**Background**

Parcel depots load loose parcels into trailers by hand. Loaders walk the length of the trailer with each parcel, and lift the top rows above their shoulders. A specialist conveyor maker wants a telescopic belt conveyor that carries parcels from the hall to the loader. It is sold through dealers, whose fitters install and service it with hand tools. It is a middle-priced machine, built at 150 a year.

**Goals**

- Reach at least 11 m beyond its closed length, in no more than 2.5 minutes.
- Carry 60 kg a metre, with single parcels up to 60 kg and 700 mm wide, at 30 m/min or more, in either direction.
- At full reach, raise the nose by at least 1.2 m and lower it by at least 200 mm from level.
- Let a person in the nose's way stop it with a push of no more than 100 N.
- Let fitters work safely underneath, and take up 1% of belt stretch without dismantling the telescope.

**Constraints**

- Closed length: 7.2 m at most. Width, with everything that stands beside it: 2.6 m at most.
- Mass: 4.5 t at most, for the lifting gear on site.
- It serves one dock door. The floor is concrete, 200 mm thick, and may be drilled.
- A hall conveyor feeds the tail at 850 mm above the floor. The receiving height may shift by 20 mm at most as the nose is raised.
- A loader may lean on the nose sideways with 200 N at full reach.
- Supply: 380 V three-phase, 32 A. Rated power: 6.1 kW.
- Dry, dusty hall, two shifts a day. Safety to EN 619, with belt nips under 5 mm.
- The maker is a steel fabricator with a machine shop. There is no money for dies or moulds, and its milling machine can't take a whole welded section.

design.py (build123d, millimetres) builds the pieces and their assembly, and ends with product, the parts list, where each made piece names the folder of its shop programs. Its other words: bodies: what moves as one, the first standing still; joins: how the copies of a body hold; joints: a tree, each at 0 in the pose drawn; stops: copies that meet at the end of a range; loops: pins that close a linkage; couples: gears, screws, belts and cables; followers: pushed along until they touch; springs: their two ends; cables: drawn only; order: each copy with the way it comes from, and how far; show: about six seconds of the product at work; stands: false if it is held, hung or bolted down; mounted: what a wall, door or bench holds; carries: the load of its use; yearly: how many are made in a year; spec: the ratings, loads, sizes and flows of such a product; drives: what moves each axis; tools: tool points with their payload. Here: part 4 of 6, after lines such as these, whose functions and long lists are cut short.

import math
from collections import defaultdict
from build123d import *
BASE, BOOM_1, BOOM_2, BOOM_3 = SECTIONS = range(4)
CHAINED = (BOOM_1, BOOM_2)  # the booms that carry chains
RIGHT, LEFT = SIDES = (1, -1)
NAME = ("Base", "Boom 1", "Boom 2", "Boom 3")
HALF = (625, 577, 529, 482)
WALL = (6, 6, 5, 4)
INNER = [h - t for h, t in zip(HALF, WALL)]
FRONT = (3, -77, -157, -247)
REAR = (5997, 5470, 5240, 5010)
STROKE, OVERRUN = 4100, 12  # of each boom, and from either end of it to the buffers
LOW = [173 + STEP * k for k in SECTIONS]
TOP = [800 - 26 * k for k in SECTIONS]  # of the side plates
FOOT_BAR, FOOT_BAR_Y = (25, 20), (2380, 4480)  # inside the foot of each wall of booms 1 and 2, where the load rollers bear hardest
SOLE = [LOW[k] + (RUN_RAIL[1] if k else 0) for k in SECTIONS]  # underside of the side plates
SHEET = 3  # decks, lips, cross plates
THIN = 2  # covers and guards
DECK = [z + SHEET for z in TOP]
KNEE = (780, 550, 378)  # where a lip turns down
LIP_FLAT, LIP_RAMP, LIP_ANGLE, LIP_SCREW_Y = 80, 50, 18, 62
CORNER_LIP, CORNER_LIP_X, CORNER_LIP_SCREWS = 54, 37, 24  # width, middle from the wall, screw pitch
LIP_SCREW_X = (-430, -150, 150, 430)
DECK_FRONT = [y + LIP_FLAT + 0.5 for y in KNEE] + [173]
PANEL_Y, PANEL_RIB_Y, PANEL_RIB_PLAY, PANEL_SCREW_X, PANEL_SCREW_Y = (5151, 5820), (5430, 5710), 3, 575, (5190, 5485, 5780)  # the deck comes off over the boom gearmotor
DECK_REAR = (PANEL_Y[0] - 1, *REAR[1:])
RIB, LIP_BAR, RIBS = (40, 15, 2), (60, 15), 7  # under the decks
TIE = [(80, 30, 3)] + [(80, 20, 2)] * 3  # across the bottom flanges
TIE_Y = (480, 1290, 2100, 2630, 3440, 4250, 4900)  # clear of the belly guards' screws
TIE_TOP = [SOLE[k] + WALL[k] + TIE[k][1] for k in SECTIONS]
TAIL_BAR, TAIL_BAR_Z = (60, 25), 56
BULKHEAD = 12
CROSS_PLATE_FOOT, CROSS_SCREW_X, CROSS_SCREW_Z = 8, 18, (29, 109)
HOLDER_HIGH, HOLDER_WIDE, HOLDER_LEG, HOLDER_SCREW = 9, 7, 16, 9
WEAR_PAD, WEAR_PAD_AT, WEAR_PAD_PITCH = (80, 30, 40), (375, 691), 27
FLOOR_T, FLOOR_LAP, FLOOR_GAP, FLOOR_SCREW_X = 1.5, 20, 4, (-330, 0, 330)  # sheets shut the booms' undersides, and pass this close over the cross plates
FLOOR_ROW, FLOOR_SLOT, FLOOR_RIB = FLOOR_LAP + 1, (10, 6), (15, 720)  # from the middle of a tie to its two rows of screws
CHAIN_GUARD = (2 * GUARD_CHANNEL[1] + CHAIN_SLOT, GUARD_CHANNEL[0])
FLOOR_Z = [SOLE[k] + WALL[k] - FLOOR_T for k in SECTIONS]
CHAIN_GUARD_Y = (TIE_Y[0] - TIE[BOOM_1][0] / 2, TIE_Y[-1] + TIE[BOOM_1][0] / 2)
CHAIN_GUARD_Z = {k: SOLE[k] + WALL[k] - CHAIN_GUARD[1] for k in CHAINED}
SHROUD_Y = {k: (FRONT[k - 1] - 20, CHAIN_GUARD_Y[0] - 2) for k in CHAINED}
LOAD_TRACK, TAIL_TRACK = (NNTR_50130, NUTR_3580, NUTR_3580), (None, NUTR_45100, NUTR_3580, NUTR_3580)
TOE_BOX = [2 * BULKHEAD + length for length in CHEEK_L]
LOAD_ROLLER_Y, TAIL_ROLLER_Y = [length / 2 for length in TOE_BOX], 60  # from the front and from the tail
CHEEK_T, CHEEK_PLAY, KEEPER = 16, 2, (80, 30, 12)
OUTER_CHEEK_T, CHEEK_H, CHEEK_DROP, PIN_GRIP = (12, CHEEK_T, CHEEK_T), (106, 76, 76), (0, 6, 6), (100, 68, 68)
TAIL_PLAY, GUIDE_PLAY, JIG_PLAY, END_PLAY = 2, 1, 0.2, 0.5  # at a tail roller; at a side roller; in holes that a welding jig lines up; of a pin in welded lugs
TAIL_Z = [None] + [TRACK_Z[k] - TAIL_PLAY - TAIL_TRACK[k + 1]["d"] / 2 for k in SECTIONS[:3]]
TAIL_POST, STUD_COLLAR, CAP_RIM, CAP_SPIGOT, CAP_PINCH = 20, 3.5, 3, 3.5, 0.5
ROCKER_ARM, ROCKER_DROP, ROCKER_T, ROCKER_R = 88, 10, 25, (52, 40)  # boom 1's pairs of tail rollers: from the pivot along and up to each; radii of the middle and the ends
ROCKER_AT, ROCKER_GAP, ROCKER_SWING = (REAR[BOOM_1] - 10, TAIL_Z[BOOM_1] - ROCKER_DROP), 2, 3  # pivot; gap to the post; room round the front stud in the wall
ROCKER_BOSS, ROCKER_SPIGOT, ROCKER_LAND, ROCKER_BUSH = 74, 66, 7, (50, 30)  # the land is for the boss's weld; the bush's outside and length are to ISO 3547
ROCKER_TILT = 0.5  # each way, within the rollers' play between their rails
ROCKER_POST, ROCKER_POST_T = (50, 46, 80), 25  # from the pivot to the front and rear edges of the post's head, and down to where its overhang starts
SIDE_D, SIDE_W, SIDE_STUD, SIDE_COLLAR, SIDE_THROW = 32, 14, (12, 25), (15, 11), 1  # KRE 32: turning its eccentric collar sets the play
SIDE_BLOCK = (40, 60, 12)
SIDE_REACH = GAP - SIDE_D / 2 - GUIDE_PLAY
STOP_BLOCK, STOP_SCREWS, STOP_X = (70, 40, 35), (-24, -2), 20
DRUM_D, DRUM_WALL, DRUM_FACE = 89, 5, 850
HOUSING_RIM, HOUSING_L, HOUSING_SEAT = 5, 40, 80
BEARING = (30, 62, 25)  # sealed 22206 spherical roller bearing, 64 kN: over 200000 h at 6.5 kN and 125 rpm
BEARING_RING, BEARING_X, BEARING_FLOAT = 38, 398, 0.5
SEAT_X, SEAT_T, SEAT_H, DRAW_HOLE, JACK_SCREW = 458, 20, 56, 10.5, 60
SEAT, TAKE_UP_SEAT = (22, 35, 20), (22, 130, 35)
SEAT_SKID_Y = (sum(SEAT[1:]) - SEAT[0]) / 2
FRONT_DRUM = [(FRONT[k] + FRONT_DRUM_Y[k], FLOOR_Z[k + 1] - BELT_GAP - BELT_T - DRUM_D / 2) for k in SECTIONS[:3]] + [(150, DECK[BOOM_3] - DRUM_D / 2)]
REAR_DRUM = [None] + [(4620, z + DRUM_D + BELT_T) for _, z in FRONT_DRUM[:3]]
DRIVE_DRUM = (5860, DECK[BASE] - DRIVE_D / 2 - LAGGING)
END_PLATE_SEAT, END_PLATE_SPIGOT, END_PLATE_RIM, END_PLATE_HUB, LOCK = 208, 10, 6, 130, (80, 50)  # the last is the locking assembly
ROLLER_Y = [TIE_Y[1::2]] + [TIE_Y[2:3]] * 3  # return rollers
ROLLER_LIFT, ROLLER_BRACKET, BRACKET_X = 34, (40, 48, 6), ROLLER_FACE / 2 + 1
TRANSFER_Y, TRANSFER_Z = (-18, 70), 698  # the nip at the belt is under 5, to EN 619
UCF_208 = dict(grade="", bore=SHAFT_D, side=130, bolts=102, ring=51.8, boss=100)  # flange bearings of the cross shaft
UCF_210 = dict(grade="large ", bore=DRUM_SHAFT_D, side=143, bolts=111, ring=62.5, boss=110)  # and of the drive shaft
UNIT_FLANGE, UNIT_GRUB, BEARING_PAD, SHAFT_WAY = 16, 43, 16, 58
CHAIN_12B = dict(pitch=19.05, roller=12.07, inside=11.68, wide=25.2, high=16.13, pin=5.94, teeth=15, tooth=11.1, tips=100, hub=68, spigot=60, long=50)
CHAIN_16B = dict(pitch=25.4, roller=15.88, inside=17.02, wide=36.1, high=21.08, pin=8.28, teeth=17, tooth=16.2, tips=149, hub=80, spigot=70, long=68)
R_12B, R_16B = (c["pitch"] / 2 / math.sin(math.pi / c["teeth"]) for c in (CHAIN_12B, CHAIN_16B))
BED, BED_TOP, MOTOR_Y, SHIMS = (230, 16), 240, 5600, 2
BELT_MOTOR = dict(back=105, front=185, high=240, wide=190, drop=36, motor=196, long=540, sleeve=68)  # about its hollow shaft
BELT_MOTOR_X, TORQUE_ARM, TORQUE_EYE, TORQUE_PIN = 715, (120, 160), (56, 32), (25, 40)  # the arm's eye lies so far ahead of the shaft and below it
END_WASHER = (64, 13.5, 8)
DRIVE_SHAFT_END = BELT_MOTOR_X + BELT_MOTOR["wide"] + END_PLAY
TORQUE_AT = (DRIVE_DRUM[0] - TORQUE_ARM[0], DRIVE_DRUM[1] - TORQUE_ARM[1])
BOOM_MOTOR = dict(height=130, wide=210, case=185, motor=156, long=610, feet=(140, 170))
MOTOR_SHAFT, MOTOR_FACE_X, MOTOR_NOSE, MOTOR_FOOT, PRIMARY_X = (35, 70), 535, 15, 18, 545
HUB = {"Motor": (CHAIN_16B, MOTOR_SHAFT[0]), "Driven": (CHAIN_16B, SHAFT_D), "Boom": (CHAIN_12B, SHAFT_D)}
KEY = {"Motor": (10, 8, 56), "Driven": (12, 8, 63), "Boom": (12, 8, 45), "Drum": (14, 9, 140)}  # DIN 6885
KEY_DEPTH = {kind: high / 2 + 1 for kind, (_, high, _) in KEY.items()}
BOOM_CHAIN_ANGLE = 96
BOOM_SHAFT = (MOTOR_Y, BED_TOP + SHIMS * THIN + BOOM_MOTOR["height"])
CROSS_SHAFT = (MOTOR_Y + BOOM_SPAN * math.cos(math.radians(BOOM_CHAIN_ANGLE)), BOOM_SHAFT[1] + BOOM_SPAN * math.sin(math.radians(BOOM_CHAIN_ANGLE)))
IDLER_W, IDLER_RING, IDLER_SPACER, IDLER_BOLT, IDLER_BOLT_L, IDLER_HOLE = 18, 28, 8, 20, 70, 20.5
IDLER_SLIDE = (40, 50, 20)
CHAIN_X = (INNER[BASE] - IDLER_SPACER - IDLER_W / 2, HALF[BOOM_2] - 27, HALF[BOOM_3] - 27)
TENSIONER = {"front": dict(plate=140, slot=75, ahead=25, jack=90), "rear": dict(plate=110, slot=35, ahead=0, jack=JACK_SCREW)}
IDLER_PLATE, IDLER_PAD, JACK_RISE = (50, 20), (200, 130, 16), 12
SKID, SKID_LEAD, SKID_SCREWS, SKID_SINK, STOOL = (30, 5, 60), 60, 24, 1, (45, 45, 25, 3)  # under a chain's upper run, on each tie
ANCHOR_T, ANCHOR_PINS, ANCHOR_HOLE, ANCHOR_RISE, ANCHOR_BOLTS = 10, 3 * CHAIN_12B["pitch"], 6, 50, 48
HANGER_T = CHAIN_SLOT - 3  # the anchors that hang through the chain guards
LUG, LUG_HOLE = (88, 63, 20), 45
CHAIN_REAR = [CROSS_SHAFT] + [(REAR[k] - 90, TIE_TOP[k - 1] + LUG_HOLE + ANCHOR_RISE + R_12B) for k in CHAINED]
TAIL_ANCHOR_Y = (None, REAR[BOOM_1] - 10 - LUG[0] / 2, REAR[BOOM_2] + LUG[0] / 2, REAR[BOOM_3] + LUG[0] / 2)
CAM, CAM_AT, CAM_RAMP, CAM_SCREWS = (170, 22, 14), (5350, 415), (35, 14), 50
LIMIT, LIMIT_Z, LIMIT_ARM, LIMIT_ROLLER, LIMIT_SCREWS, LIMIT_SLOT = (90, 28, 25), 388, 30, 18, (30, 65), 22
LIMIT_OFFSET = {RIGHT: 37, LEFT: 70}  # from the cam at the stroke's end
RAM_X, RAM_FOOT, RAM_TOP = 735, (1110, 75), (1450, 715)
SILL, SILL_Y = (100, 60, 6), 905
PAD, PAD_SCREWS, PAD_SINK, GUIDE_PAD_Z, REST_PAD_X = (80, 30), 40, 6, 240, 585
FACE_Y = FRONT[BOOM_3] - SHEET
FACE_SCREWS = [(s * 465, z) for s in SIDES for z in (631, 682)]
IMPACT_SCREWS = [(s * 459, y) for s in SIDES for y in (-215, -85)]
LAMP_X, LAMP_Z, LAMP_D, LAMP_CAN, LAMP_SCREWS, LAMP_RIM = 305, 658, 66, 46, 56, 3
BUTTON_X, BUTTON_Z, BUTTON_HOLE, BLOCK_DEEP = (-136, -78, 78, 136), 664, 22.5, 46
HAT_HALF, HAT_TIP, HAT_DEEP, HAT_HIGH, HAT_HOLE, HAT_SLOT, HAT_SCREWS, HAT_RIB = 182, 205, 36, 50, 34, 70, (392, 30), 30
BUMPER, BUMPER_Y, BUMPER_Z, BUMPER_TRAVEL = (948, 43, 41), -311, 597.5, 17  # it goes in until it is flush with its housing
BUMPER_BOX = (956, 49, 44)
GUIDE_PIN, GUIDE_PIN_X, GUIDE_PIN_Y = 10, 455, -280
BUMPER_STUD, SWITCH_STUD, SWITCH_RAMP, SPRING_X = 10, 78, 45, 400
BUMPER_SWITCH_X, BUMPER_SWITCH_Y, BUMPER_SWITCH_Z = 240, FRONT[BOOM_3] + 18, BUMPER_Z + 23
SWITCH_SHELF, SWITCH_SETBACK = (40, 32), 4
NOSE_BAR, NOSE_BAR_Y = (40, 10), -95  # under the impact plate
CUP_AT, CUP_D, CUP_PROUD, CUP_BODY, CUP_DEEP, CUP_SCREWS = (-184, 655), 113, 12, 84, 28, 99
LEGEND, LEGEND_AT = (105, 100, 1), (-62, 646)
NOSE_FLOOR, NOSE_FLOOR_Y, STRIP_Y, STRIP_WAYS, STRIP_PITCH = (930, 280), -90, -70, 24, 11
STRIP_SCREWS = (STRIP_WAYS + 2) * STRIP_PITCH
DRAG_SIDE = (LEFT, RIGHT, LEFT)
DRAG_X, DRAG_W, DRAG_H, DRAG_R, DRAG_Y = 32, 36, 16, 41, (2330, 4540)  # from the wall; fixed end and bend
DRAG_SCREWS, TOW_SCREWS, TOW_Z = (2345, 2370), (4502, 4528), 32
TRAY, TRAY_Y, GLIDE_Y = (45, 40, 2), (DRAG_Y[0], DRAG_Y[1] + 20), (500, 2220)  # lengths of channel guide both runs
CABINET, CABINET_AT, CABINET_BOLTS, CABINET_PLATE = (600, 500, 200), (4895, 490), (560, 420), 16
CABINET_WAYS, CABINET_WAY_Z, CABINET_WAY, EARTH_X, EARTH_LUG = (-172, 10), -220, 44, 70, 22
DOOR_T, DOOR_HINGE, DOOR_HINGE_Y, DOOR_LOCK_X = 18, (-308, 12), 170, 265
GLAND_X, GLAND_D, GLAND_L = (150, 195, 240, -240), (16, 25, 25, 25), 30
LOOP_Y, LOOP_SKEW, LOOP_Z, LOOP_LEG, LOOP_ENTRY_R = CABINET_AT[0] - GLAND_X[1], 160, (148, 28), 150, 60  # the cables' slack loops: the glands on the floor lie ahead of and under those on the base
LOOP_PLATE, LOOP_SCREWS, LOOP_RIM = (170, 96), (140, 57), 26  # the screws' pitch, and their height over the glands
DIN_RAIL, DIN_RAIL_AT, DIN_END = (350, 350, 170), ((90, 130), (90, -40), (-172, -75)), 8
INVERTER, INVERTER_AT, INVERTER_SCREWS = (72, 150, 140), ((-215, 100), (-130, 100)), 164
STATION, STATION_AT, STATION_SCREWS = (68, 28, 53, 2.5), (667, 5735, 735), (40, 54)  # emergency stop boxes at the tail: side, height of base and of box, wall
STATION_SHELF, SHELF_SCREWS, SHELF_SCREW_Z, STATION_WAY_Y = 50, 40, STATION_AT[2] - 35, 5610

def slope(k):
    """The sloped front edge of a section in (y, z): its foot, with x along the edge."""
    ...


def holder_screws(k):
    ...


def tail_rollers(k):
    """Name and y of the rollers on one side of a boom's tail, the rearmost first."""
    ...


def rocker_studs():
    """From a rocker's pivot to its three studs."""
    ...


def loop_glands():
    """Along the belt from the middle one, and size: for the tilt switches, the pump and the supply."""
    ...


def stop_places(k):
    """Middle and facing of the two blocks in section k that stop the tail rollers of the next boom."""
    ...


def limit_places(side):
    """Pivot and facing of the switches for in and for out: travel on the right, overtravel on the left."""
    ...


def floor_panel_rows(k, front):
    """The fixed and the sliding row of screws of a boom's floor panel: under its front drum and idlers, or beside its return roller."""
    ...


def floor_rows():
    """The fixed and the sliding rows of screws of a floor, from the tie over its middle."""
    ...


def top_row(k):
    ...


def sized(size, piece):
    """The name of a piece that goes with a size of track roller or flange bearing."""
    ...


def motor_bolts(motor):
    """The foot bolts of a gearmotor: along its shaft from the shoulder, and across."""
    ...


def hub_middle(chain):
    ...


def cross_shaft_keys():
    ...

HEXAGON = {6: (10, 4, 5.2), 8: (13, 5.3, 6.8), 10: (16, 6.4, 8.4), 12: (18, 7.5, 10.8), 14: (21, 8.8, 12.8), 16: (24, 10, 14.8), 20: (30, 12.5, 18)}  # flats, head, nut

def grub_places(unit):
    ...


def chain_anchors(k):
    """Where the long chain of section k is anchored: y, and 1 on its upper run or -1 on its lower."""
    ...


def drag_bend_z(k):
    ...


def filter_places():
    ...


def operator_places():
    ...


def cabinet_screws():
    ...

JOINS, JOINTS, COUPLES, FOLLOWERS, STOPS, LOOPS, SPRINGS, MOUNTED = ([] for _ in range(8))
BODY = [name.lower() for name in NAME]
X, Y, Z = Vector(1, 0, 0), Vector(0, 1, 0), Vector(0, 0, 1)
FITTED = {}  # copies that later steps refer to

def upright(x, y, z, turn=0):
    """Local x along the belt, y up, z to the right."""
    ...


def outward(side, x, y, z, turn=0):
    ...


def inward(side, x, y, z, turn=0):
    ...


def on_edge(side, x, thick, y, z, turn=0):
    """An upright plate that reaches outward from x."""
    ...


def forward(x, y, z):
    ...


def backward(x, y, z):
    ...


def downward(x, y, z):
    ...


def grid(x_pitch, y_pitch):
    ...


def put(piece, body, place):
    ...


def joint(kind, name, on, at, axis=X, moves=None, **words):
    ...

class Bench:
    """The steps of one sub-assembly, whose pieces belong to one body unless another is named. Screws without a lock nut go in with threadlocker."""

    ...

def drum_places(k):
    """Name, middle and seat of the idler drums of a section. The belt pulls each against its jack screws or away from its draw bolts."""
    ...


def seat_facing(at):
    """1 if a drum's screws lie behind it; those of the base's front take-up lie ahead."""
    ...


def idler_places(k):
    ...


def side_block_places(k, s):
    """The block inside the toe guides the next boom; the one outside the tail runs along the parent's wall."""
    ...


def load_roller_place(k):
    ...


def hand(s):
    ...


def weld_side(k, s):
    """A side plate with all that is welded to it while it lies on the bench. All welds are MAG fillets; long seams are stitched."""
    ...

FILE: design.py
def weld_deck(k):
    b, first = Bench(f"{BODY[k]} top", BODY[k]), DECK_FRONT[k] + (60 if k == BOOM_3 else 600)
    deck = FITTED["deck", k] = b.fit(f"{NAME[k]} deck", Pos(0, DECK_FRONT[k], TOP[k]), weld=[FITTED["wall", k, s] for s in SIDES])
    last = DECK_REAR[k] - 140 * (k != BASE)  # the base's last rib also carries the edge of the deck panel
    for i in range(RIBS):  # their ends are also welded to the top flanges
        b.fit(f"{NAME[k]} rib", upright(0, round(first + i * (last - first) / (RIBS - 1)), TOP[k] - RIB[1] / 2), -Z * 50, weld=deck)
    if k != BOOM_3:
        b.fit(f"{NAME[k]} lip bar", upright(0, KNEE[k] + LIP_FLAT, TOP[k] - LIP_BAR[1] / 2), -Z * 50, weld=deck)
    return b

def weld_section(k):
    b = Bench(f"{BODY[k]} frame", BODY[k])
    b.take(weld_side(k, RIGHT))
    across, walls = [], [FITTED["wall", k, RIGHT]]
    kinds = ["anchor bar" if k in (BASE, BOOM_1) and y == TIE_Y[0] else "tie" for y in TIE_Y]
    ties = [b.fit(f"{NAME[k]} {kind}", upright(0, y, TIE_TOP[k] - TIE[k][1] / 2, 180), -X * 250) for kind, y in zip(kinds, TIE_Y)]
    if k != BOOM_3:
        inner = "inner bulkhead" if k == BASE else "bulkhead"
        bulkheads = [b.fit(f"{NAME[k]} {kind}", forward(0, FRONT[k] + y, LOW[k]), -X * 250) for kind, y in (("bulkhead", BULKHEAD), (inner, TOE_BOX[k]))]
        across += bulkheads
    else:
        across.append(b.fit("Nose bar", forward(0, NOSE_BAR_Y, TOP[k] - NOSE_BAR[0]), -X * 250))
    if k != BASE:
        across.append(b.fit(f"{NAME[k]} tail bar", upright(0, REAR[k] - TAIL_BAR[1] / 2, LOW[k] + TAIL_BAR_Z), -X * 250))
    else:
        across.append(b.fit("Rest bar", upright(0, SILL_Y, TIE_TOP[k] - TIE[k][1] / 2), -X * 250))
    b.take(weld_side(k, LEFT), -X * 250)
    walls.append(FITTED["wall", k, LEFT])
    JOINS.extend([copy, wall, "weld"] for copy in ties + across for wall in walls)
    for s in SIDES:
        for y in ROLLER_Y[k]:
            FITTED["roller bracket", k, y, s] = b.fit("Roller bracket", on_edge(s, BRACKET_X, ROLLER_BRACKET[2], y, TIE_TOP[k]), Z * 10, Y * 200 - X * s * 50, -Z * 200, weld=ties[TIE_Y.index(y)])
        if k != BASE:
            JOINS.append([FITTED["tail post", k, s], across[-1], "weld"])
        if k != BOOM_3:
            JOINS.append([FITTED["front", "gusset", k, s], bulkheads[1], "weld"])
            size, (x, *at) = LOAD_TRACK[k], load_roller_place(k)
            cheek = Bench(f"{b.body} {hand(s)} cheek", b.body)  # in the base it is welded from the roller's side, with 8 fillets
            outer = cheek.fit(sized(size, "roller cheek"), on_edge(s, x + size["wide"] / 2, OUTER_CHEEK_T[k], *at), weld=bulkheads)
            cheek.fit("Pin keeper", outward(s, x + size["wide"] / 2 + OUTER_CHEEK_T[k], *at), X * s * 50, weld=outer)
            b.take(cheek, Z * 700)
            b.fit(sized(size, "inner cheek"), on_edge(s, x - size["wide"] / 2 - CHEEK_PLAY - CHEEK_T, CHEEK_T, *at), Z * 700, weld=bulkheads)
        if k in (BASE, BOOM_1):
            b.fit("Anchor lug", on_edge(s, CHAIN_X[k + 1] + HANGER_T / 2, LUG[2], TIE_Y[0], TIE_TOP[k] + LUG_HOLE), Z * 700, weld=ties[0])
        else:
            b.fit("Anchor lug", on_edge(s, CHAIN_X[k - 1] + ANCHOR_T / 2, LUG[2], TAIL_ANCHOR_Y[k], CHAIN_REAR[k - 1][1] + R_12B + ANCHOR_RISE, 180), Y * 100, weld=across[-1])
    if k == BOOM_3:
        floor = b.fit("Nose floor", Pos(0, NOSE_FLOOR_Y, SOLE[k] + WALL[k]), -Y * 400, weld=walls)
        b.clinch(floor, [downward(0, STRIP_Y, SOLE[k] + WALL[k]) * at for at in grid(STRIP_SCREWS, 0)])
        b.clinch(floor, [Pos(x, floor_panel_rows(k, True)[0], SOLE[k] + WALL[k] + THIN) for x in FLOOR_SCREW_X])
    else:
        tray, x = Bench(f"{b.body} tray", b.body), DRAG_SIDE[k] * (INNER[k] - DRAG_X)
        sheet = tray.fit("Drag chain tray", Pos(x, DRAG_Y[0], TIE_TOP[k]), weld=ties[3:6])
        tray.clinch(sheet, [downward(x, y, TIE_TOP[k]) for y in DRAG_SCREWS])
        way = Z * 110, -X * DRAG_SIDE[k] * 200, Z * 600
        b.take(tray, *way)
        b.fit("Glide tray", Pos(x, GLIDE_Y[0], TIE_TOP[k]), *way, weld=ties[:3])
    if k == BASE:
        b.fit("Motor bed", Pos(0, MOTOR_Y, BED_TOP), Z * 110, Y * 600, weld=walls)
    if k in CHAINED:
        for s in SIDES:
            JOINS.extend([tie, FITTED["foot bar", k, s], "weld"] for tie, y in zip(ties, TIE_Y) if FOOT_BAR_Y[0] < y < FOOT_BAR_Y[1])
            for tie, y in zip(ties[1:], TIE_Y[1:]):
                b.fit("Skid stool", upright(s * CHAIN_X[k], y, TIE_TOP[k] + STOOL[1] / 2), Z * 60, -X * s * 150, Z * 600, weld=tie)
            for way in SIDES:  # a gauge strip in the slot sets them while they are welded
                place = Pos(s * CHAIN_X[k] + way * CHAIN_GUARD[0] / 2, CHAIN_GUARD_Y[0], CHAIN_GUARD_Z[k] + CHAIN_GUARD[1] / 2) * Rot(0, -90 * way, 0)
                b.fit("Chain guard", place, -Z * 50, weld=ties)
    b.take(weld_deck(k), Z * 100)
    return b


def fit_drum(b, name, at, seat, *way):
    drum = Bench(name, joint("hinge", name, b.body, (0, *at)))
    tube = drum.fit("Drum tube", upright(HOUSING_RIM - DRUM_FACE / 2, *at))
    housings = [drum.fit("Bearing housing", outward(s, DRUM_FACE / 2, *at), X * s * 60, press=tube) for s in SIDES]
    axle = drum.fit("Drum axle", upright(0, *at, 90 * (seat == "Jack seat")), X * 1000, body=b.body)
    for s, housing in zip(SIDES, housings):
        _, outer = drum.unit([("Bearing inner ring", b.body), ("Bearing outer ring", name)], outward(s, BEARING_X, *at), X * s * 100)
        JOINS.append([outer, housing, "press"])
        drum.fit("Axle circlip", outward(s, BEARING_X + BEARING[2], *at), X * s * 100, body=b.body, snap=axle)
    mouth, end, back = TAKE_UP_SEAT if seat == "Take-up seat" else SEAT
    b.take(drum, -Y * seat_facing(at) * (mouth + BEARING[0] / 2 + 2), *way)
    for s in SIDES:  # the axle lies in its slots, and the screws track the belt
        JOINS.append([axle, FITTED["seat", name, s], "rests"])
        place, out = backward(s * (SEAT_X + SEAT_T / 2), *at), (Y * (end + 55), -X * s * 60, -Z * 400)
        if seat_facing(at) < 0:
            place, out = forward(*place.position) * Pos(0, 0, BULKHEAD), (-Y * 400,)
        b.fit({"Jack seat": "Lock nut", "Draw seat": "Draw bolt", "Take-up seat": "Take-up bolt"}[seat], place * Pos(0, 0, end + back), *out)
        if seat == "Jack seat":
            b.fit("Jack screw", place * Pos(0, 0, BEARING[0] / 2 + JACK_SCREW), *out)


def fit_roller(b, name, shell, y, z, brackets, *way):
    axle, _ = b.unit([(f"{shell} axle", b.body), (shell, joint("hinge", name, b.body, (0, y, z)))], upright(0, y, z), *way)
    JOINS.extend([axle, bracket, "rests"] for bracket in brackets)


def fit_track_roller(b, name, size, place, way):
    joint("hinge", name, b.body, place.position)
    _, FITTED[name] = b.unit([(sized(size, "track roller race"), b.body), (sized(size, "track roller"), name)], place, way)


def fit_cap(b, size, place):
    b.fit(sized(size, "roller cap"), place, place.z_axis.direction * 30)
    b.screw("Roller cap screw", [place * Pos(0, 0, CAP_RIM)])


def fit_rocker(b, s):
    """It goes into its boss from inside, and swings freely within the play of its rollers between the rails."""
    size, (y, z) = TAIL_TRACK[BOOM_1], ROCKER_AT
    x = HALF[BOOM_1] + STUD_COLLAR + size["wide"] / 2
    b.fit("Rocker bush", outward(s, x - ROCKER_BUSH[1] / 2, y, z), X * s * 60, press=FITTED["rocker boss", s])
    name = joint("hinge", f"{b.body} {hand(s)} rocker", b.body, (s * x, y, z), range=[-ROCKER_TILT, ROCKER_TILT], holds_by="load")
    rocker = Bench(name, name)
    plate = rocker.fit("Tail rocker", on_edge(s, INNER[BOOM_1] - ROCKER_POST_T - ROCKER_GAP - ROCKER_T, ROCKER_T, y, z))
    for dy, dz in rocker_studs():  # the middle one has a 12 fillet round its head, the others an 8 fillet round the shank and a 3 round the head
        rocker.fit("Boom 1 tail stud", outward(s, HALF[BOOM_1], y + dy, z + dz), -X * s * 120, press=plate, weld=plate)
    b.take(rocker, -X * s * 80, Y * 300)
    fit_cap(b.on(name), size, outward(s, x + size["wide"] / 2 - CAP_PINCH, y, z))  # it seats on the middle stud's end, clear of the boss
    return b.on(name)


def fit_guides(b, k, s):
    for name, block in side_block_places(k, s):  # a side roller turns only while its boom leans on it
        place, away = block * Pos(SIDE_REACH, 0, SIDE_BLOCK[2] + SIDE_W / 2 + 1), block.x_axis.direction
        b.unit([("Side roller stud", b.body), ("Side roller", joint("hinge", f"{b.body} {hand(s)} {name} side roller", b.body, place.position, Z))], place, Z * (SIDE_STUD[1] + 1), away * 80)
        b.fit("Side roller nut", block * downward(SIDE_REACH, 0, 0), -Z * 14, away * 60, Z * 700)
    if k != BOOM_3:
        size, (x, y, z) = LOAD_TRACK[k], load_roller_place(k)
        fit_track_roller(b, f"{b.body} {hand(s)} load roller", size, upright(s * x, y, z), Z * 700)
        head, way = x + size["wide"] / 2 + OUTER_CHEEK_T[k] - PIN_GRIP[k], (-X * s * (PIN_GRIP[k] + KEEPER[2] + 10), Z * 700)
        b.fit(sized(size, "roller pin"), outward(s, head, y, z), *way)
        b.fit(sized(size, "roller bolt"), inward(s, head, y, z), *way)
    if k != BASE:
        size, z, carrier = TAIL_TRACK[k], TAIL_Z[k], fit_rocker(b, s) if k == BOOM_1 else b
        x = HALF[k] + STUD_COLLAR + size["wide"]
        for name, y in tail_rollers(k).items():
            fit_track_roller(carrier, f"{b.body} {hand(s)} {name}", size, upright(s * (x - size["wide"] / 2), y, z), X * s * 60)
            fit_cap(carrier, size, outward(s, x, y, z))


def fit_idlers(b, k, s):
    for end, y, z in idler_places(k):
        x, name = CHAIN_X[k], joint("hinge", f"{b.body} {hand(s)} {end} idler", b.body, (s * CHAIN_X[k], y, z))
        back = x + IDLER_W / 2 + IDLER_SPACER + (WALL[BASE] + IDLER_PAD[2] if k == BASE else IDLER_PLATE[1])
        if k != BASE:  # the jack screw bears on a flat of this nut, and the bolt is turned
            b.fit("Idler nut", outward(s, back, y, z, 90), Z * 45, -X * s * 150, -Z * 600)
        idler = Bench(name, b.body)
        idler.fit("Idler stud" if k == BASE else "Idler bolt", inward(s, x - IDLER_W / 2, y, z))
        _, FITTED[name] = idler.unit([("Idler race", b.body), ("Idler sprocket", name)], upright(s * x, y, z), X * s * 90)
        idler.fit("Short idler spacer" if k == BASE else "Idler spacer", outward(s, x + IDLER_W / 2, y, z), X * s * 80)
        if k == BASE:
            idler.fit("Slot cover", inward(s, INNER[k], y, z), X * s * 80)
        b.take(idler, -X * s * (155 if k == BASE else 100), -Z * 600)
        if k == BASE:
            b.fit("Idler slide", outward(s, back, y, z), X * s * 60)
            b.fit("Stud nut", outward(s, back + IDLER_SLIDE[2], y, z), X * s * 60)
        jack = (backward if end == "front" else forward)(s * (back + JACK_RISE), y, z)  # it pushes against the chain's pull
        aside = [Z * 70, -X * s * 150, -Y * 60] if end == "front" else [-X * s * 150]
        out, size = [jack.z_axis.direction * 50] + ([X * s * 60] if k == BASE else [*aside, -Z * 600]), TENSIONER[end]
        tip = (IDLER_SLIDE if k == BASE else HEXAGON[IDLER_BOLT])[0] / 2
        b.fit("Lock nut", jack * Pos(0, 0, size["plate"] / 2 - size["ahead"]), *out)
        b.fit("Long jack screw" if end == "front" else "Jack screw", jack * Pos(0, 0, tip + size["jack"]), *out)


def fit_skids(b, k, s):
    """They carry a chain's upper run clear of steel and cables."""
    places = [Pos(s * CHAIN_X[k], y, TIE_TOP[k] + STOOL[1]) for y in TIE_Y[1:]]
    if k == BOOM_2:
        places.append(Pos(s * (SEAT_X + SEAT_T / 2), REAR_DRUM[k][0] + SEAT_SKID_Y, REAR_DRUM[k][1] + SEAT_H / 2))
    b.step([put("Chain skid", b.body, place * Pos(0, 0, SKID[1] / 2)) for place in places], Z * 60)
    b.screw("Lip screw", [place * at * Pos(0, 0, SKID[1] - SKID_SINK) for place in places for at in grid(0, SKID_SCREWS)])


def fit_stop(b, k, s, end, *way):
    y, facing = stop_places(k)[end]
    stop, place = Bench(f"{b.body} {hand(s)} stop {end + 1}", b.body), inward(s, INNER[k], y, TAIL_Z[k + 1], 90 - 90 * facing)
    stop.fit("Stop block", place)
    FITTED["buffer", k, s, end] = stop.fit("Buffer", place * Location((STOP_BLOCK[0] / 2, 0, STOP_X), (0, 90, 0)), Y * facing * 40)
    b.take(stop, *way)
    b.screw("Stop screw", [outward(s, HALF[k], y + facing * dy, TAIL_Z[k + 1]) for dy in STOP_SCREWS])


def fit_anchor(b, k, s, y, run, body):
    """An anchor in the long chain of section k; on the base's chains its bolts face the hatch, on the others the middle."""
    z = CHAIN_REAR[k][1] + run * R_12B
    face = 1 if k == BASE else -1
    aside = X * s * face * 30
    piece, thick, way, bolt_way = "Chain anchor", ANCHOR_T, [-Z * 50, X * s * 100] if k == BASE else [aside], [aside]
    if y == TIE_Y[0]:  # it is linked to the chain ahead of the guard, and slid back into the slot
        piece, thick, way = "Hanging anchor", HANGER_T, [-Y * 84, -Z * 400]
        bolt_way += way
    FITTED["anchor", k, s, body] = b.fit(piece, upright(s * CHAIN_X[k], y, z, 90 - 90 * run), *way, body=body)
    bolts = [outward(s * face, face * CHAIN_X[k] + thick / 2, y + dy * ANCHOR_BOLTS / 2, z + run * ANCHOR_RISE) for dy in SIDES]
    b.step([put("Anchor bolt", body, place) for place in bolts], *bolt_way)


def thread_chain(b, k, s):
    FITTED["chain", k, s] = b.thread(f"{NAME[k]} chain", upright(s * CHAIN_X[k], *CHAIN_REAR[k]), BODY[k])


def fit_sprocket(b, kind, s, place, *way):
    wheel = Bench(f"{hand(s)} {kind.lower()} sprocket", b.body)
    hub = wheel.fit(f"{kind} hub", place)
    FITTED[kind, s] = wheel.fit("Boom sprocket" if kind == "Boom" else "Primary sprocket", place, place.z_axis.direction * -40, weld=hub)
    b.take(wheel, *way)


def fit_set_screw(b, kind, place):
    chain, bore = HUB[kind]
    b.screw("Set screw", [place * Location((bore / 2 + KEY[kind][1] - KEY_DEPTH[kind] + 10, 0, chain["long"] / 2), (0, 90, 0))], 40)


def fit_key(b, kind, place):
    b.fit(f"{kind} key", place, place.x_axis.direction * 40)


def fit_flange_units(b, name, unit, at):
    for s in SIDES:
        place = outward(s, HALF[BASE] + BEARING_PAD, *at)
        housing, _ = b.unit([(sized(unit, "flange unit housing"), b.body), (sized(unit, "flange unit insert"), name)], place, X * s * 300)
        b.screw("Flange unit bolt", [place * bolt * Pos(0, 0, UNIT_FLANGE) for bolt in grid(unit["bolts"], unit["bolts"])])
        for grub in grub_places(unit):
            b.fit("Set screw", place * grub, (place * grub).z_axis.direction * 30, body=name)
        b.fit("Open bearing cap" if (at, s) == (DRIVE_DRUM, LEFT) else sized(unit, "flange unit cap"), place, X * s * 300, snap=housing)


def fit_boom_gearmotor(b):
    """It is lowered through the deck's opening, and bolted from there."""
    for i in range(SHIMS):
        for way in SIDES:
            b.fit("Motor shim", Pos(MOTOR_FACE_X - MOTOR_NOSE - BOOM_MOTOR["case"] / 2, MOTOR_Y + way * BOOM_MOTOR["feet"][1] / 2, BED_TOP + i * THIN) * Rot(0, 0, 90 - 90 * way), Z * 700)
    drive = Bench("boom drive", joint("hinge", "boom motor", b.body, (PRIMARY_X, *BOOM_SHAFT)))
    place, wheel = Pos(MOTOR_FACE_X, *BOOM_SHAFT), upright(PRIMARY_X, *BOOM_SHAFT, BOOM_CHAIN_ANGLE + 90)
    drive.step([put("Boom gearmotor", b.body, place), put("Boom gearmotor shaft", drive.body, wheel * Pos(0, 0, MOTOR_FACE_X - PRIMARY_X))])
    fit_key(drive, "Motor", wheel * Pos(0, 0, hub_middle(CHAIN_16B)))
    fit_sprocket(drive, "Motor", RIGHT, wheel, X * 100)
    fit_set_screw(drive, "Motor", wheel)
    b.take(drive, Z * 20, -Y * 250, -X * 100, Z * 700)
    b.screw("Motor bolt", [place * Pos(x, y, MOTOR_FOOT - BOOM_MOTOR["height"]) for x, y in motor_bolts(BOOM_MOTOR)], 700)


def fit_belt_gearmotor(b):
    """It slides onto the drive shaft and the torque pin from outside."""
    place, wide, drum = outward(LEFT, BELT_MOTOR_X, *DRIVE_DRUM, 180), BELT_MOTOR["wide"], b.on("drive drum")
    fit_key(drum, "Drum", place * Pos(0, 0, wide / 2))
    case, _ = b.unit([("Belt gearmotor", b.body), ("Belt gearmotor shaft", drum.body)], place, -X * 300)
    drum.fit("Shaft end washer", outward(LEFT, DRIVE_SHAFT_END, *DRIVE_DRUM), -X * 50)
    drum.screw("Motor bolt", [outward(LEFT, DRIVE_SHAFT_END + END_WASHER[2], *DRIVE_DRUM)])
    b.fit("Torque circlip", outward(LEFT, BELT_MOTOR_X + END_PLAY, *TORQUE_AT), -X * 300, snap=FITTED["torque pin"])
    b.fit("Large flange unit cap", place * Pos(0, 0, wide - 32), -X * 60, snap=case)


def fit_cross_shaft(b):
    name, angle = joint("hinge", "cross shaft", b.body, (0, *CROSS_SHAFT)), BOOM_CHAIN_ANGLE + 90 - 180 / CHAIN_16B["teeth"]
    shaft = Bench(name, name)
    shaft.fit("Cross shaft", upright(0, *CROSS_SHAFT, angle))
    for kind, x in cross_shaft_keys():
        fit_key(shaft, kind, upright(x, *CROSS_SHAFT, angle))
    wheels = [("Boom", s, CHAIN_X[BASE]) for s in SIDES] + [("Driven", RIGHT, PRIMARY_X)]
    for kind, s, x in wheels:  # they are held in line while the shaft goes through the wall
        fit_sprocket(b.on(name), kind, s, inward(s, x, *CROSS_SHAFT, angle), -Y * 5800)
    b.take(shaft, X * 1500)
    for kind, s, x in wheels:
        fit_set_screw(b.on(name), kind, inward(s, x, *CROSS_SHAFT, angle))
    fit_flange_units(b, name, UCF_208, CROSS_SHAFT)


def fit_drive_drum(b):
    name = joint("hinge", "belt", b.body, (0, *DRIVE_DRUM), moves="drive drum")
    drum = Bench(name, name)
    tube = drum.fit("Drive tube", upright(-DRUM_FACE / 2, *DRIVE_DRUM))
    plates = [drum.fit("Drive end plate", outward(s, DRUM_FACE / 2, *DRIVE_DRUM), X * s * 100, weld=tube) for s in SIDES]
    drum.fit("Lagging", upright(10 - DRUM_FACE / 2, *DRIVE_DRUM), X * 900, glue=tube)
    shaft = drum.fit("Drive shaft", outward(LEFT, 0, *DRIVE_DRUM, 180), -X * 1200)
    for s, plate in zip(SIDES, plates):
        drum.fit("Locking assembly", outward(s, DRUM_FACE / 2 + END_PLATE_RIM - LOCK[1], *DRIVE_DRUM), X * s * 600, clamp=[shaft, plate])
    b.take(drum, Y * 300)
    fit_flange_units(b, name, UCF_210, DRIVE_DRUM)


def lever_lean(offset):
    """How far the cam's ramp leans a lever whose pivot is this far from its middle. A switch trips at 20 degrees."""
    run, rise = CAM_RAMP
    ramp = math.atan2(rise, run)
    height = (CAM_AT[1] - LIMIT_Z) * math.cos(ramp) + (offset + run - CAM[0] / 2) * math.sin(ramp) - LIMIT_ROLLER / 2
    return math.degrees(math.acos(height / LIMIT_ARM) - ramp)


def fit_limit_switches(b):
    for s, duty in zip(SIDES, ("travel", "overtravel")):
        FITTED["levers", s] = []
        for (y, facing), end, lean in zip(limit_places(s), ("in", "out"), (lever_lean(LIMIT_OFFSET[s]), 0)):
            place = inward(s, INNER[BASE], y, LIMIT_Z, 90 - 90 * facing)
            name = joint("hinge", f"{end} {duty} switch", b.body, place.position, X * facing, range=[-lean, 70 - lean])
            switch, lever = put("Limit switch", b.body, place), put("Limit switch lever", name, inward(s, INNER[BASE], y, LIMIT_Z, 90 + 90 * s - lean))
            b.step([switch, lever], -X * s * 150)
            b.screw("Switch screw", [outward(s, HALF[BASE], y + facing * dy, LIMIT_Z) for dy in LIMIT_SCREWS])
            FITTED["levers", s].append((name, lever))


def fit_boom(b, k):
    """The next boom goes in from the front, over the drag chain that it tows."""
    s, x = DRAG_SIDE[k], DRAG_SIDE[k] * (INNER[k] - DRAG_X)
    b.thread("Drag chain run", Pos(x, DRAG_Y[0], TIE_TOP[k] + THIN))
    b.step([put("Lip screw", b.body, Pos(x, y, TIE_TOP[k] + THIN + SHEET)) for y in DRAG_SCREWS], Z * 50, -X * s * 150, -Z * 400)
    b.take(build_section(k + 1), -Y * 5700)
    boom = joint("slide", BODY[k + 1], b.body, (0, FRONT[k] + LOAD_ROLLER_Y[k], LOW[k + 1]), -Y, range=[-OVERRUN, STROKE + OVERRUN])
    b.thread(f"Drag chain bend {hand(s)}", Pos(x, DRAG_Y[1], drag_bend_z(k)), boom)
    b.step([put("Bracket screw", boom, outward(s, HALF[k + 1] + SHEET, y, LOW[k + 1] + TOW_Z)) for y in TOW_SCREWS], X * s * 80)
    return boom


def screw_floor(b, k, fixed, sliding):
    for piece, rows, z in (("Panel screw", fixed, FLOOR_Z[k]), ("Shoulder screw", sliding, FLOOR_Z[k] + FLOOR_T)):
        if rows:
            b.screw(piece, [downward(x, y, z) for x in FLOOR_SCREW_X for y in rows])


def fit_front_panel(b, k):
    """Once the chains are linked it slides in from the front with its shrouds, over the heads of its shoulder screws."""
    panel, (fixed, _) = Bench(f"{b.body} front panel", b.body), floor_panel_rows(k, True)
    sheet = panel.fit(f"{NAME[k]} front panel", Pos(0, 0, FLOOR_Z[k]))
    for s in SIDES:
        panel.fit(f"{NAME[k]} idler shroud", Pos(s * CHAIN_X[k], sum(SHROUD_Y[k]) / 2, CHAIN_GUARD_Z[k]), -Z * 50, weld=sheet)
    b.take(panel, -Y * 700)
    screw_floor(b, k, [fixed], [])


def fit_panels(b, k):
    """What comes off for service. A draw cord is left behind the booms' panels, to pull belt and chains in by."""
    if k == BASE:
        panel = Bench("deck panel", b.body)
        sheet = panel.fit("Deck panel", Pos(0, 0, TOP[k]))
        for y in PANEL_RIB_Y:
            panel.fit("Panel rib", upright(0, y, TOP[k] - RIB[1] / 2), -Z * 50, weld=sheet)
        b.take(panel, Z * 100)
        b.screw("Lip screw", [Pos(s * PANEL_SCREW_X, y, DECK[k]) for s in SIDES for y in PANEL_SCREW_Y])
        return
    for name, y in (("front", TIE_Y[1]), ("rear", TIE_Y[4])):
        floor = Bench(f"{b.body} {name} floor", b.body)
        sheet = floor.fit(f"{NAME[k]} floor", Pos(0, y, FLOOR_Z[k]))
        ribs = [Pos(x + FLOOR_RIB[0] / 2, y, FLOOR_Z[k] + FLOOR_T) * at * Rot(0, 0, 90) for x in FLOOR_SCREW_X for at in grid(0, TIE_Y[1] - TIE_Y[0])]
        for place in ribs:
            floor.fit("Floor rib", place, Z * 50, weld=sheet)
        b.take(floor, -Z * 50)
        screw_floor(b, k, *[[y + dy for dy in rows] for rows in floor_rows()])
    for piece, front in (("middle panel", False), ("front panel", True)):
        fixed, sliding = floor_panel_rows(k, front)
        if front and k in CHAINED:
            screw_floor(b, k, [], [sliding])
        else:
            b.fit(f"{NAME[k]} {piece}", Pos(0, 0, FLOOR_Z[k]), -Z * 50)
            screw_floor(b, k, [fixed], [sliding])

def build_section(k):
    """A section with everything in it, the smaller booms included."""
    b = Bench(BODY[k] + " section", BODY[k])
    b.take(weld_section(k))
    gate = sum(z for _, z in FACE_SCREWS[:2]) / 2  # boom 3's drums pass between the face tabs, and dip under the nose bar
    (rear_y, rear_z), (front_y, front_z), dip_y, out = REAR_DRUM[BOOM_3], FRONT_DRUM[BOOM_3], NOSE_BAR_Y - 35, [Z * 25, -Y * 200]
    *rear, front = drum_places(k)
    ways = {BASE: ([Z * 500], [-Z * 200]), BOOM_3: ([Z * (gate - rear_z), -Y * (rear_y - 370), -Z * 25, -Y * (370 - dip_y), *out],)}
    for drum, way in zip(rear, ways.get(k, ([Z * 125, -Y * 4900],))):
        fit_drum(b, *drum, *way)
    if k == BASE:
        fit_boom_gearmotor(b)
        fit_cross_shaft(b)
    for i, y in enumerate(ROLLER_Y[k], 1):
        way = [Z * 28, -Y * 2500] if k == BOOM_3 else [Z * 25, Y * 100, -Z * 200]
        fit_roller(b, f"{b.body} return roller {i}", "Return roller", y, TIE_TOP[k] + ROLLER_LIFT, [FITTED["roller bracket", k, y, s] for s in SIDES], *way)
    fit_drum(b, *front, *([Z * (gate - 25 - front_z), -Y * (front_y - dip_y), *out] if k == BOOM_3 else [Z * 700]))
    for s in SIDES:
        fit_guides(b, k, s)
    if k == BOOM_3:
        fit_panels(b, k)
        return b
    if k == BASE:
        fit_drive_drum(b)
        fit_limit_switches(b)
    for s in SIDES:
        fit_idlers(b, k, s)
        fit_stop(b, k, s, 0, -X * s * 100)
        if k in CHAINED:
            fit_skids(b, k, s)
    boom = fit_boom(b, k)
    for s in SIDES:
        fit_stop(b, k, s, 1, -Y * 1600)
        tail = [f"{boom} {hand(s)} {name}" for name in tail_rollers(k + 1)]
        STOPS.extend({"joint": boom, "at": (-OVERRUN, STROKE + OVERRUN)[end], "between": [FITTED[tail[-end]], FITTED["buffer", k, s, end]]} for end in (0, 1))
        fit_anchor(b, k, s, *chain_anchors(k)[0], boom)
        if k != BOOM_2:
            fit_anchor(b, k + 1, s, *chain_anchors(k + 1)[1], b.body)
            thread_chain(b, k + 1, s)
        else:
            b.fit("Wear pad", inward(s, INNER[k], *WEAR_PAD_AT), -Y * 700)
            b.screw("Pad screw", [outward(s, HALF[k], WEAR_PAD_AT[0] + i * WEAR_PAD_PITCH, WEAR_PAD_AT[1]) for i in (-1, 0, 1)])
        # Past mid-stroke the tail roller bears on the upper rail and turns the other way
        for roller, rail in ((f"{b.body} {hand(s)} load roller", FITTED["running rail", k + 1, s]), *[(name, FITTED["lower rail", k, s]) for name in tail]):
            COUPLES.append({"follows": roller, "drive": boom, "between": [FITTED[roller], rail], "friction": True})
    if k + 1 in CHAINED:
        fit_front_panel(b.on(boom), k + 1)
    fit_panels(b, k)
    return b


def thread_chains(b):
    chain = b.thread("Boom motor chain", upright(PRIMARY_X, *BOOM_SHAFT, BOOM_CHAIN_ANGLE))
    COUPLES.append({"follows": "boom motor", "drive": "cross shaft", "between": [FITTED["Motor", RIGHT], FITTED["Driven", RIGHT]], "belt": chain})
    for s in SIDES:
        thread_chain(b, BASE, s)
        for k in SECTIONS[:3]:
            chain, boom = FITTED["chain", k, s], BODY[k + 1]
            anchor = FITTED["anchor", k, s, boom]
            if k == BASE:
                idler, sprocket = f"base {hand(s)} front idler", FITTED["Boom", s]
                COUPLES.append({"follows": "cross shaft", "drive": boom, "ratio": -360 / (CHAIN_12B["teeth"] * CHAIN_12B["pitch"]), "between": [sprocket, anchor], "belt": chain})
                COUPLES.append({"follows": idler, "drive": "cross shaft", "between": [FITTED[idler], sprocket], "belt": chain})
            else:  # the lower run is held by the section behind, so the upper run draws the next boom out as far again
                COUPLES.append({"follows": boom, "drive": BODY[k], "ratio": 1, "between": [anchor, FITTED["anchor", k, s, BODY[k - 1]]], "belt": chain})


def thread_belt(b):
    lengths = []
    for k, body in enumerate(BODY):
        lengths.append(put(f"Belt in {body}", body, upright(0, 0, 0)))
        JOINS.append([lengths[-1], FITTED["deck", k], "rests"])
    b.step(lengths, in_place="threaded")


def fit_operator(b, piece, place, block="Contact block", panel=SHEET):
    way = place.z_axis.direction * 70
    b.fit(piece, place, way)
    b.fit(block, place * Pos(0, 0, -panel), -way)


def build_face():
    b, ahead = Bench("face", BODY[BOOM_3]), -Y * 90
    plate = b.fit("Face plate", forward(0, FRONT[BOOM_3], 0))
    b.clinch(plate, [backward(0, FRONT[BOOM_3], BUTTON_Z) * at for at in grid(*HAT_SCREWS)])
    housing = b.fit("Bumper housing", forward(0, FACE_Y, BUMPER_Z), ahead, weld=plate)
    for s in SIDES:
        b.fit("Switch shelf", Pos(s * BUMPER_SWITCH_X, FRONT[BOOM_3], BUMPER_SWITCH_Z - SWITCH_SETBACK - SHEET), Y * 50, weld=plate)
    bumper = Bench("bumper", joint("slide", "bumper", b.body, (0, BUMPER_Y, BUMPER_Z), Y, range=[0, BUMPER_TRAVEL]))
    bar_copy = bumper.fit("Bumper", backward(0, BUMPER_Y, BUMPER_Z))
    studs = {s * x: bumper.fit(piece, backward(s * x, BUMPER_Y + THIN, BUMPER_Z), Y * 60, weld=bar_copy) for s in SIDES for piece, x in (("Spring stud", SPRING_X), ("Switch stud", BUMPER_SWITCH_X))}
    for s in SIDES:
        bumper.fit("Guide pin", Pos(s * GUIDE_PIN_X, GUIDE_PIN_Y, BUMPER_Z), Z * 60, body=b.body)
        spring = bumper.fit("Bumper spring", backward(s * SPRING_X, BUMPER_Y + THIN, BUMPER_Z), Y * 70, body=b.body)
        SPRINGS.append({"copy": spring, "from": [b.body, (s * SPRING_X, FACE_Y - THIN, BUMPER_Z)], "to": [bumper.body, (s * SPRING_X, BUMPER_Y + THIN, BUMPER_Z)]})
        place = downward(s * BUMPER_SWITCH_X, BUMPER_SWITCH_Y, BUMPER_SWITCH_Z)
        name = joint("slide", f"{hand(s)} bumper switch", b.body, place.position, Z, range=[0, 5.9])
        b.fit("Bumper switch nut", place * Pos(0, 0, SWITCH_SETBACK - 3), Z * 50)  # the two nuts set the plunger 0.5 off its stud
        _, plunger = b.unit([("Bumper switch", b.body), ("Bumper switch plunger", name)], place, Z * 50)
        b.fit("Bumper switch nut", place * Pos(0, 0, SWITCH_SETBACK + SHEET), -Z * 50)
        FOLLOWERS.append({"joint": name, "between": [plunger, studs[s * BUMPER_SWITCH_X]], "toward": -1})
        place = forward(s * LAMP_X, FACE_Y, LAMP_Z)
        b.unit([("Lamp housing", b.body), ("Lamp LED lens", b.body)], place, ahead)
        b.screw("Lamp screw", [place * at * Pos(0, 0, LAMP_RIM) for at in PolarLocations(LAMP_SCREWS / 2, 3, 30)])
    STOPS.extend({"joint": "bumper", "at": at, "between": pair} for at, pair in ((0, [bar_copy, "Guide pin-1"]), (BUMPER_TRAVEL, [studs[SPRING_X], housing])))
    b.take(bumper, ahead)
    for up in SIDES:
        b.screw("Brush screw", [Pos(s * GUIDE_PIN_X, GUIDE_PIN_Y, BUMPER_Z + up * BUMPER_BOX[1] / 2) * Rot(90 - 90 * up, 0, 0) for s in SIDES])
    for piece, x in zip(("Emergency stop", "Light button", "Stop button", "Run button", "Run button"), (0, *BUTTON_X)):
        fit_operator(b, piece, forward(x, FACE_Y, BUTTON_Z))
    guard, place = Bench("button guard", b.body), forward(0, FACE_Y, BUTTON_Z)
    hat = guard.fit("Button guard", place)
    for up in SIDES:
        guard.fit("Guard rib", upright(0, FACE_Y - HAT_DEEP + THIN + HAT_RIB / 2, BUTTON_Z + up * (HAT_HIGH - SHEET) / 2), Y * 60, weld=hat)
    b.take(guard, ahead)
    b.screw("Bracket screw", [place * at * Pos(0, 0, THIN) for at in grid(*HAT_SCREWS)])
    return b


def fit_nose(machine):
    b = machine.on(BODY[BOOM_3])
    strip = Pos(0, STRIP_Y, SOLE[BOOM_3] + WALL[BOOM_3] + THIN)
    b.fit("Nose terminal strip", strip, Z * 200)
    b.screw("Strip screw", [strip * at * Pos(0, 0, 10) for at in grid(STRIP_SCREWS, 0)])
    for i, y in enumerate(TRANSFER_Y, 1):
        fit_roller(b, f"transfer roller {i}", "Transfer roller", y, TRANSFER_Z, [FITTED["transfer bracket", s] for s in SIDES], Z * 150)
    for s in SIDES:
        cup, place = Bench(f"{hand(s)} joystick", b.body), outward(s, HALF[BOOM_3], *CUP_AT)
        cup.fit("Joystick cup", place)
        fit_operator(cup, "Joystick", place * Pos(0, 0, SHEET - CUP_DEEP), "Joystick contacts")
        b.take(cup, X * s * 250)
        b.screw("Cup screw", [place * at * Pos(0, 0, CUP_PROUD) for at in PolarLocations(CUP_SCREWS / 2, 4, 45)])
        b.fit("Legend plate", outward(s, HALF[BOOM_3], *LEGEND_AT), Z * 20, X * s * 250, glue=FITTED["wall", BOOM_3, s])
    b.take(build_face(), -Y * 120)
    b.screw("Cover screw", [forward(x, FACE_Y, z) for x, z in FACE_SCREWS])
    b.fit("Impact plate", Pos(0, 0, TOP[BOOM_3]), Z * 150)
    b.screw("Lip screw", [Pos(x, y, DECK[BOOM_3]) for x, y in IMPACT_SCREWS])


def fit_trim(machine, k):
    """Brushes, lips and cross plate at the front of a section."""
    b = machine.on(BODY[k])
    b.fit(f"{NAME[k]} cross plate", forward(0, FRONT[k], LOW[k]), -Y * 20, -Z * 10, -Y * 400)
    b.screw("Cover screw", [forward(s * (HALF[k] - CROSS_SCREW_X), FRONT[k] - SHEET, LOW[k] + z) for s in SIDES for z in CROSS_SCREW_Z])
    b.screw("Brush screw", [forward(x, FRONT[k] - SHEET, LOW[k] + z) for x, z in top_row(k)])
    screws = list(LIP_SCREW_X)
    for s in SIDES:
        strip, place = Bench(f"{b.body} {hand(s)} brush", b.body), upright(s * HALF[k], 0, 0) * slope(k)
        holder = strip.fit(f"{NAME[k]} brush holder {hand(s)}", place)
        strip.fit(f"{NAME[k]} brush", place * Pos(0, HOLDER_HIGH / 2) * Rot(90 + 90 * s, 0, 0), -X * s * 20, crimp=holder)
        b.take(strip, X * s * 250)
        b.screw("Brush screw", [place * Pos(x, y, s * THIN) * Rot(90 - 90 * s, 0, 0) for x, y in holder_screws(k)], 30)
        b.fit("Corner lip", Pos(s * (HALF[k] - CORNER_LIP_X), KNEE[k], TOP[k]), Z * 150)
        screws += [s * (HALF[k] - CORNER_LIP_X) + dx * CORNER_LIP_SCREWS / 2 for dx in SIDES]
    b.fit(f"{NAME[k]} lip", Pos(0, KNEE[k], TOP[k]), Z * 150)
    b.screw("Lip screw", [Pos(x, KNEE[k] + LIP_SCREW_Y, DECK[k]) for x in screws])


CABINET_PLACE = outward(LEFT, HALF[BASE], *CABINET_AT, 180)
SWITCHGEAR = {  # rail, place on it, size
    "Main breaker": (0, -121, (54, 85, 70)), "Main contactor": (0, -68, (45, 80, 90)), "Pump starter": (0, -19, (45, 120, 100)), "Brake contactor": (0, 29, (45, 60, 60)),
    "Control breaker": (0, 72, (36, 85, 70)), "Power supply": (0, 122, (55, 110, 100)),
    "Controller": (1, -80, (125, 90, 75)), "Safety relay": (1, 0, (22.5, 100, 115)), "Bumper relay": (1, 24, (22.5, 100, 115)), "Back-off relay": (1, 45, (17.5, 100, 115)),
    "Cabinet terminals": (1, 109, (108, 55, 42)),
    "Belt breaker": (2, -43, (54, 85, 70)), "Brake rectifier": (2, 0, (22.5, 75, 60)), "Boom breaker": (2, 42, (54, 85, 70)),
}


def fit_earth(b, place):
    """A lug on bare metal, under a screw that holds nothing else."""
    b.fit("Earth lug", place, place.z_axis.direction * 250)
    b.screw("Cover screw", [place * Pos(0, 0, 1)], 250)


def fit_cabinet(machine):
    b, plate, out = Bench("cabinet", BODY[BASE]), CABINET_PLACE * Pos(0, 0, CABINET_PLATE), -X * 250
    box = b.fit("Cabinet", CABINET_PLACE)
    rails = [b.fit(piece, plate * Pos(*at), out) for piece, at in zip(("DIN rail", "DIN rail", "Short DIN rail"), DIN_RAIL_AT)]
    for piece, at in zip(("Belt inverter", "Boom inverter"), INVERTER_AT):
        b.fit(piece, plate * Pos(*at), out)
    b.screw("Panel screw", [plate * Pos(x, y, 1) for x, y in cabinet_screws()], 250)
    for piece, (rail, x, _) in SWITCHGEAR.items():
        b.fit(piece, plate * Pos(*DIN_RAIL_AT[rail]) * Pos(x, 0), out, snap=rails[rail])
    for piece, place in zip(("Filter fan", "Outlet filter"), filter_places()):
        b.fit(piece, CABINET_PLACE * place, (CABINET_PLACE * place).z_axis.direction * 60, snap=box)
    for x, d in zip(GLAND_X, GLAND_D):
        place = CABINET_PLACE * Location((x, -CABINET[1] / 2, CABINET[2] / 2), (90, 0, 0))
        b.fit(f"Gland M{d}", place, -Z * 40)
        b.fit(f"Gland nut M{d}", place * Pos(0, 0, -THIN - 6), Z * 20, out)
    for piece, block, place in zip(("Isolator knob", "Emergency stop", "Buzzer lamp", "Override key"), ("Isolator", *["Contact block"] * 3), operator_places()):
        fit_operator(b, piece, CABINET_PLACE * place, block, THIN)
    machine.take(b, out)
    machine.screw("Hatch screw", [CABINET_PLACE * at * Pos(0, 0, THIN) for at in grid(*CABINET_BOLTS)], 250)
    fit_earth(machine, CABINET_PLACE * Pos(EARTH_X, CABINET_WAY_Z, THIN) * Rot(0, 0, 90))
    for x in CABINET_WAYS:
        machine.fit("Grommet", CABINET_PLACE * Pos(x, CABINET_WAY_Z, THIN), out)
    rim = CABINET_PLACE * Pos(0, 0, CABINET[2])
    door = joint("hinge", "cabinet door", b.body, (rim * Pos(DOOR_HINGE[0], 0, DOOR_HINGE[1])).position, -Z, range=[0, 110], after={"door lock": 90}, lifts_off=True)
    lock = joint("hinge", "door lock", door, (rim * Pos(DOOR_LOCK_X, 0)).position, range=[0, 90])
    machine.step([put("Cabinet door", door, rim), put("Door lock", lock, rim * Pos(DOOR_LOCK_X, 0))], Z * 35, out)


def fit_loop_glands(b, y, z):
    for dy, d in loop_glands():
        place = inward(LEFT, HALF[BASE], y + dy, z)
        b.fit(f"Gland M{d}", place, X * 40)
        b.fit(f"Gland nut M{d}", place * Pos(0, 0, -SHEET - 6), -X * 40)


def fit_loop_plate(machine):
    b = Bench("loop plate", machine.body)
    b.fit("Loop plate", on_edge(LEFT, HALF[BASE], SHEET, LOOP_Y, LOOP_Z[0]))
    fit_loop_glands(b, LOOP_Y, LOOP_Z[0])
    machine.take(b, -X * 250)
    machine.screw("Hatch screw", [outward(LEFT, HALF[BASE] + SHEET, LOOP_Y, LOOP_Z[0] + LOOP_SCREWS[1]) * at for at in grid(LOOP_SCREWS[0], 0)])


def fit_stop_stations(b):
    """An emergency stop at each side of the tail, its head above the deck and the belt gearmotor."""
    x, y, z = STATION_AT
    for s in SIDES:
        station, place = Bench(f"{hand(s)} stop station", b.body), Pos(s * x, y, z)
        station.fit("Station shelf", place * Rot(0, 0, 90 - 90 * s))
        station.fit("Stop station base", place, Z * 60)
        station.screw("Bracket screw", [place * at * Pos(0, 0, STATION[3]) for at in grid(*STATION_SCREWS)])
        entry = forward(s * x, y - STATION[0] / 2, z + STATION[1] / 2)
        station.fit("Gland M16", entry, -Y * 40)
        station.fit("Gland nut M16", entry * Pos(0, 0, -STATION[3] - 6), Y * 15, Z * 60)
        station.step([put("Stop station lid", b.body, place * downward(0, 0, STATION[2])), put("Stop station button", b.body, place * Pos(0, 0, STATION[2]))], Z * 80)
        b.fit("Wall grommet", outward(s, HALF[BASE], STATION_WAY_Y, z + STATION[1] / 2), X * s * 50)
        b.take(station, X * s * 250)
        b.screw("Hatch screw", [outward(s, HALF[BASE] + SHEET, y, SHELF_SCREW_Z) * at for at in grid(SHELF_SCREWS, 0)])


def fit_pad(b, place):
    b.fit("Nylon pad", place, place.z_axis.direction * 100)
    b.screw("Pad bolt", [place * at * Pos(0, 0, PAD[1] - PAD_SINK) for at in grid(PAD_SCREWS, 0)])


def ram_place(s):
    return Plane((s * RAM_X, *RAM_FOOT), X, Vector(0, *RAM_TOP) - Vector(0, *RAM_FOOT)).location
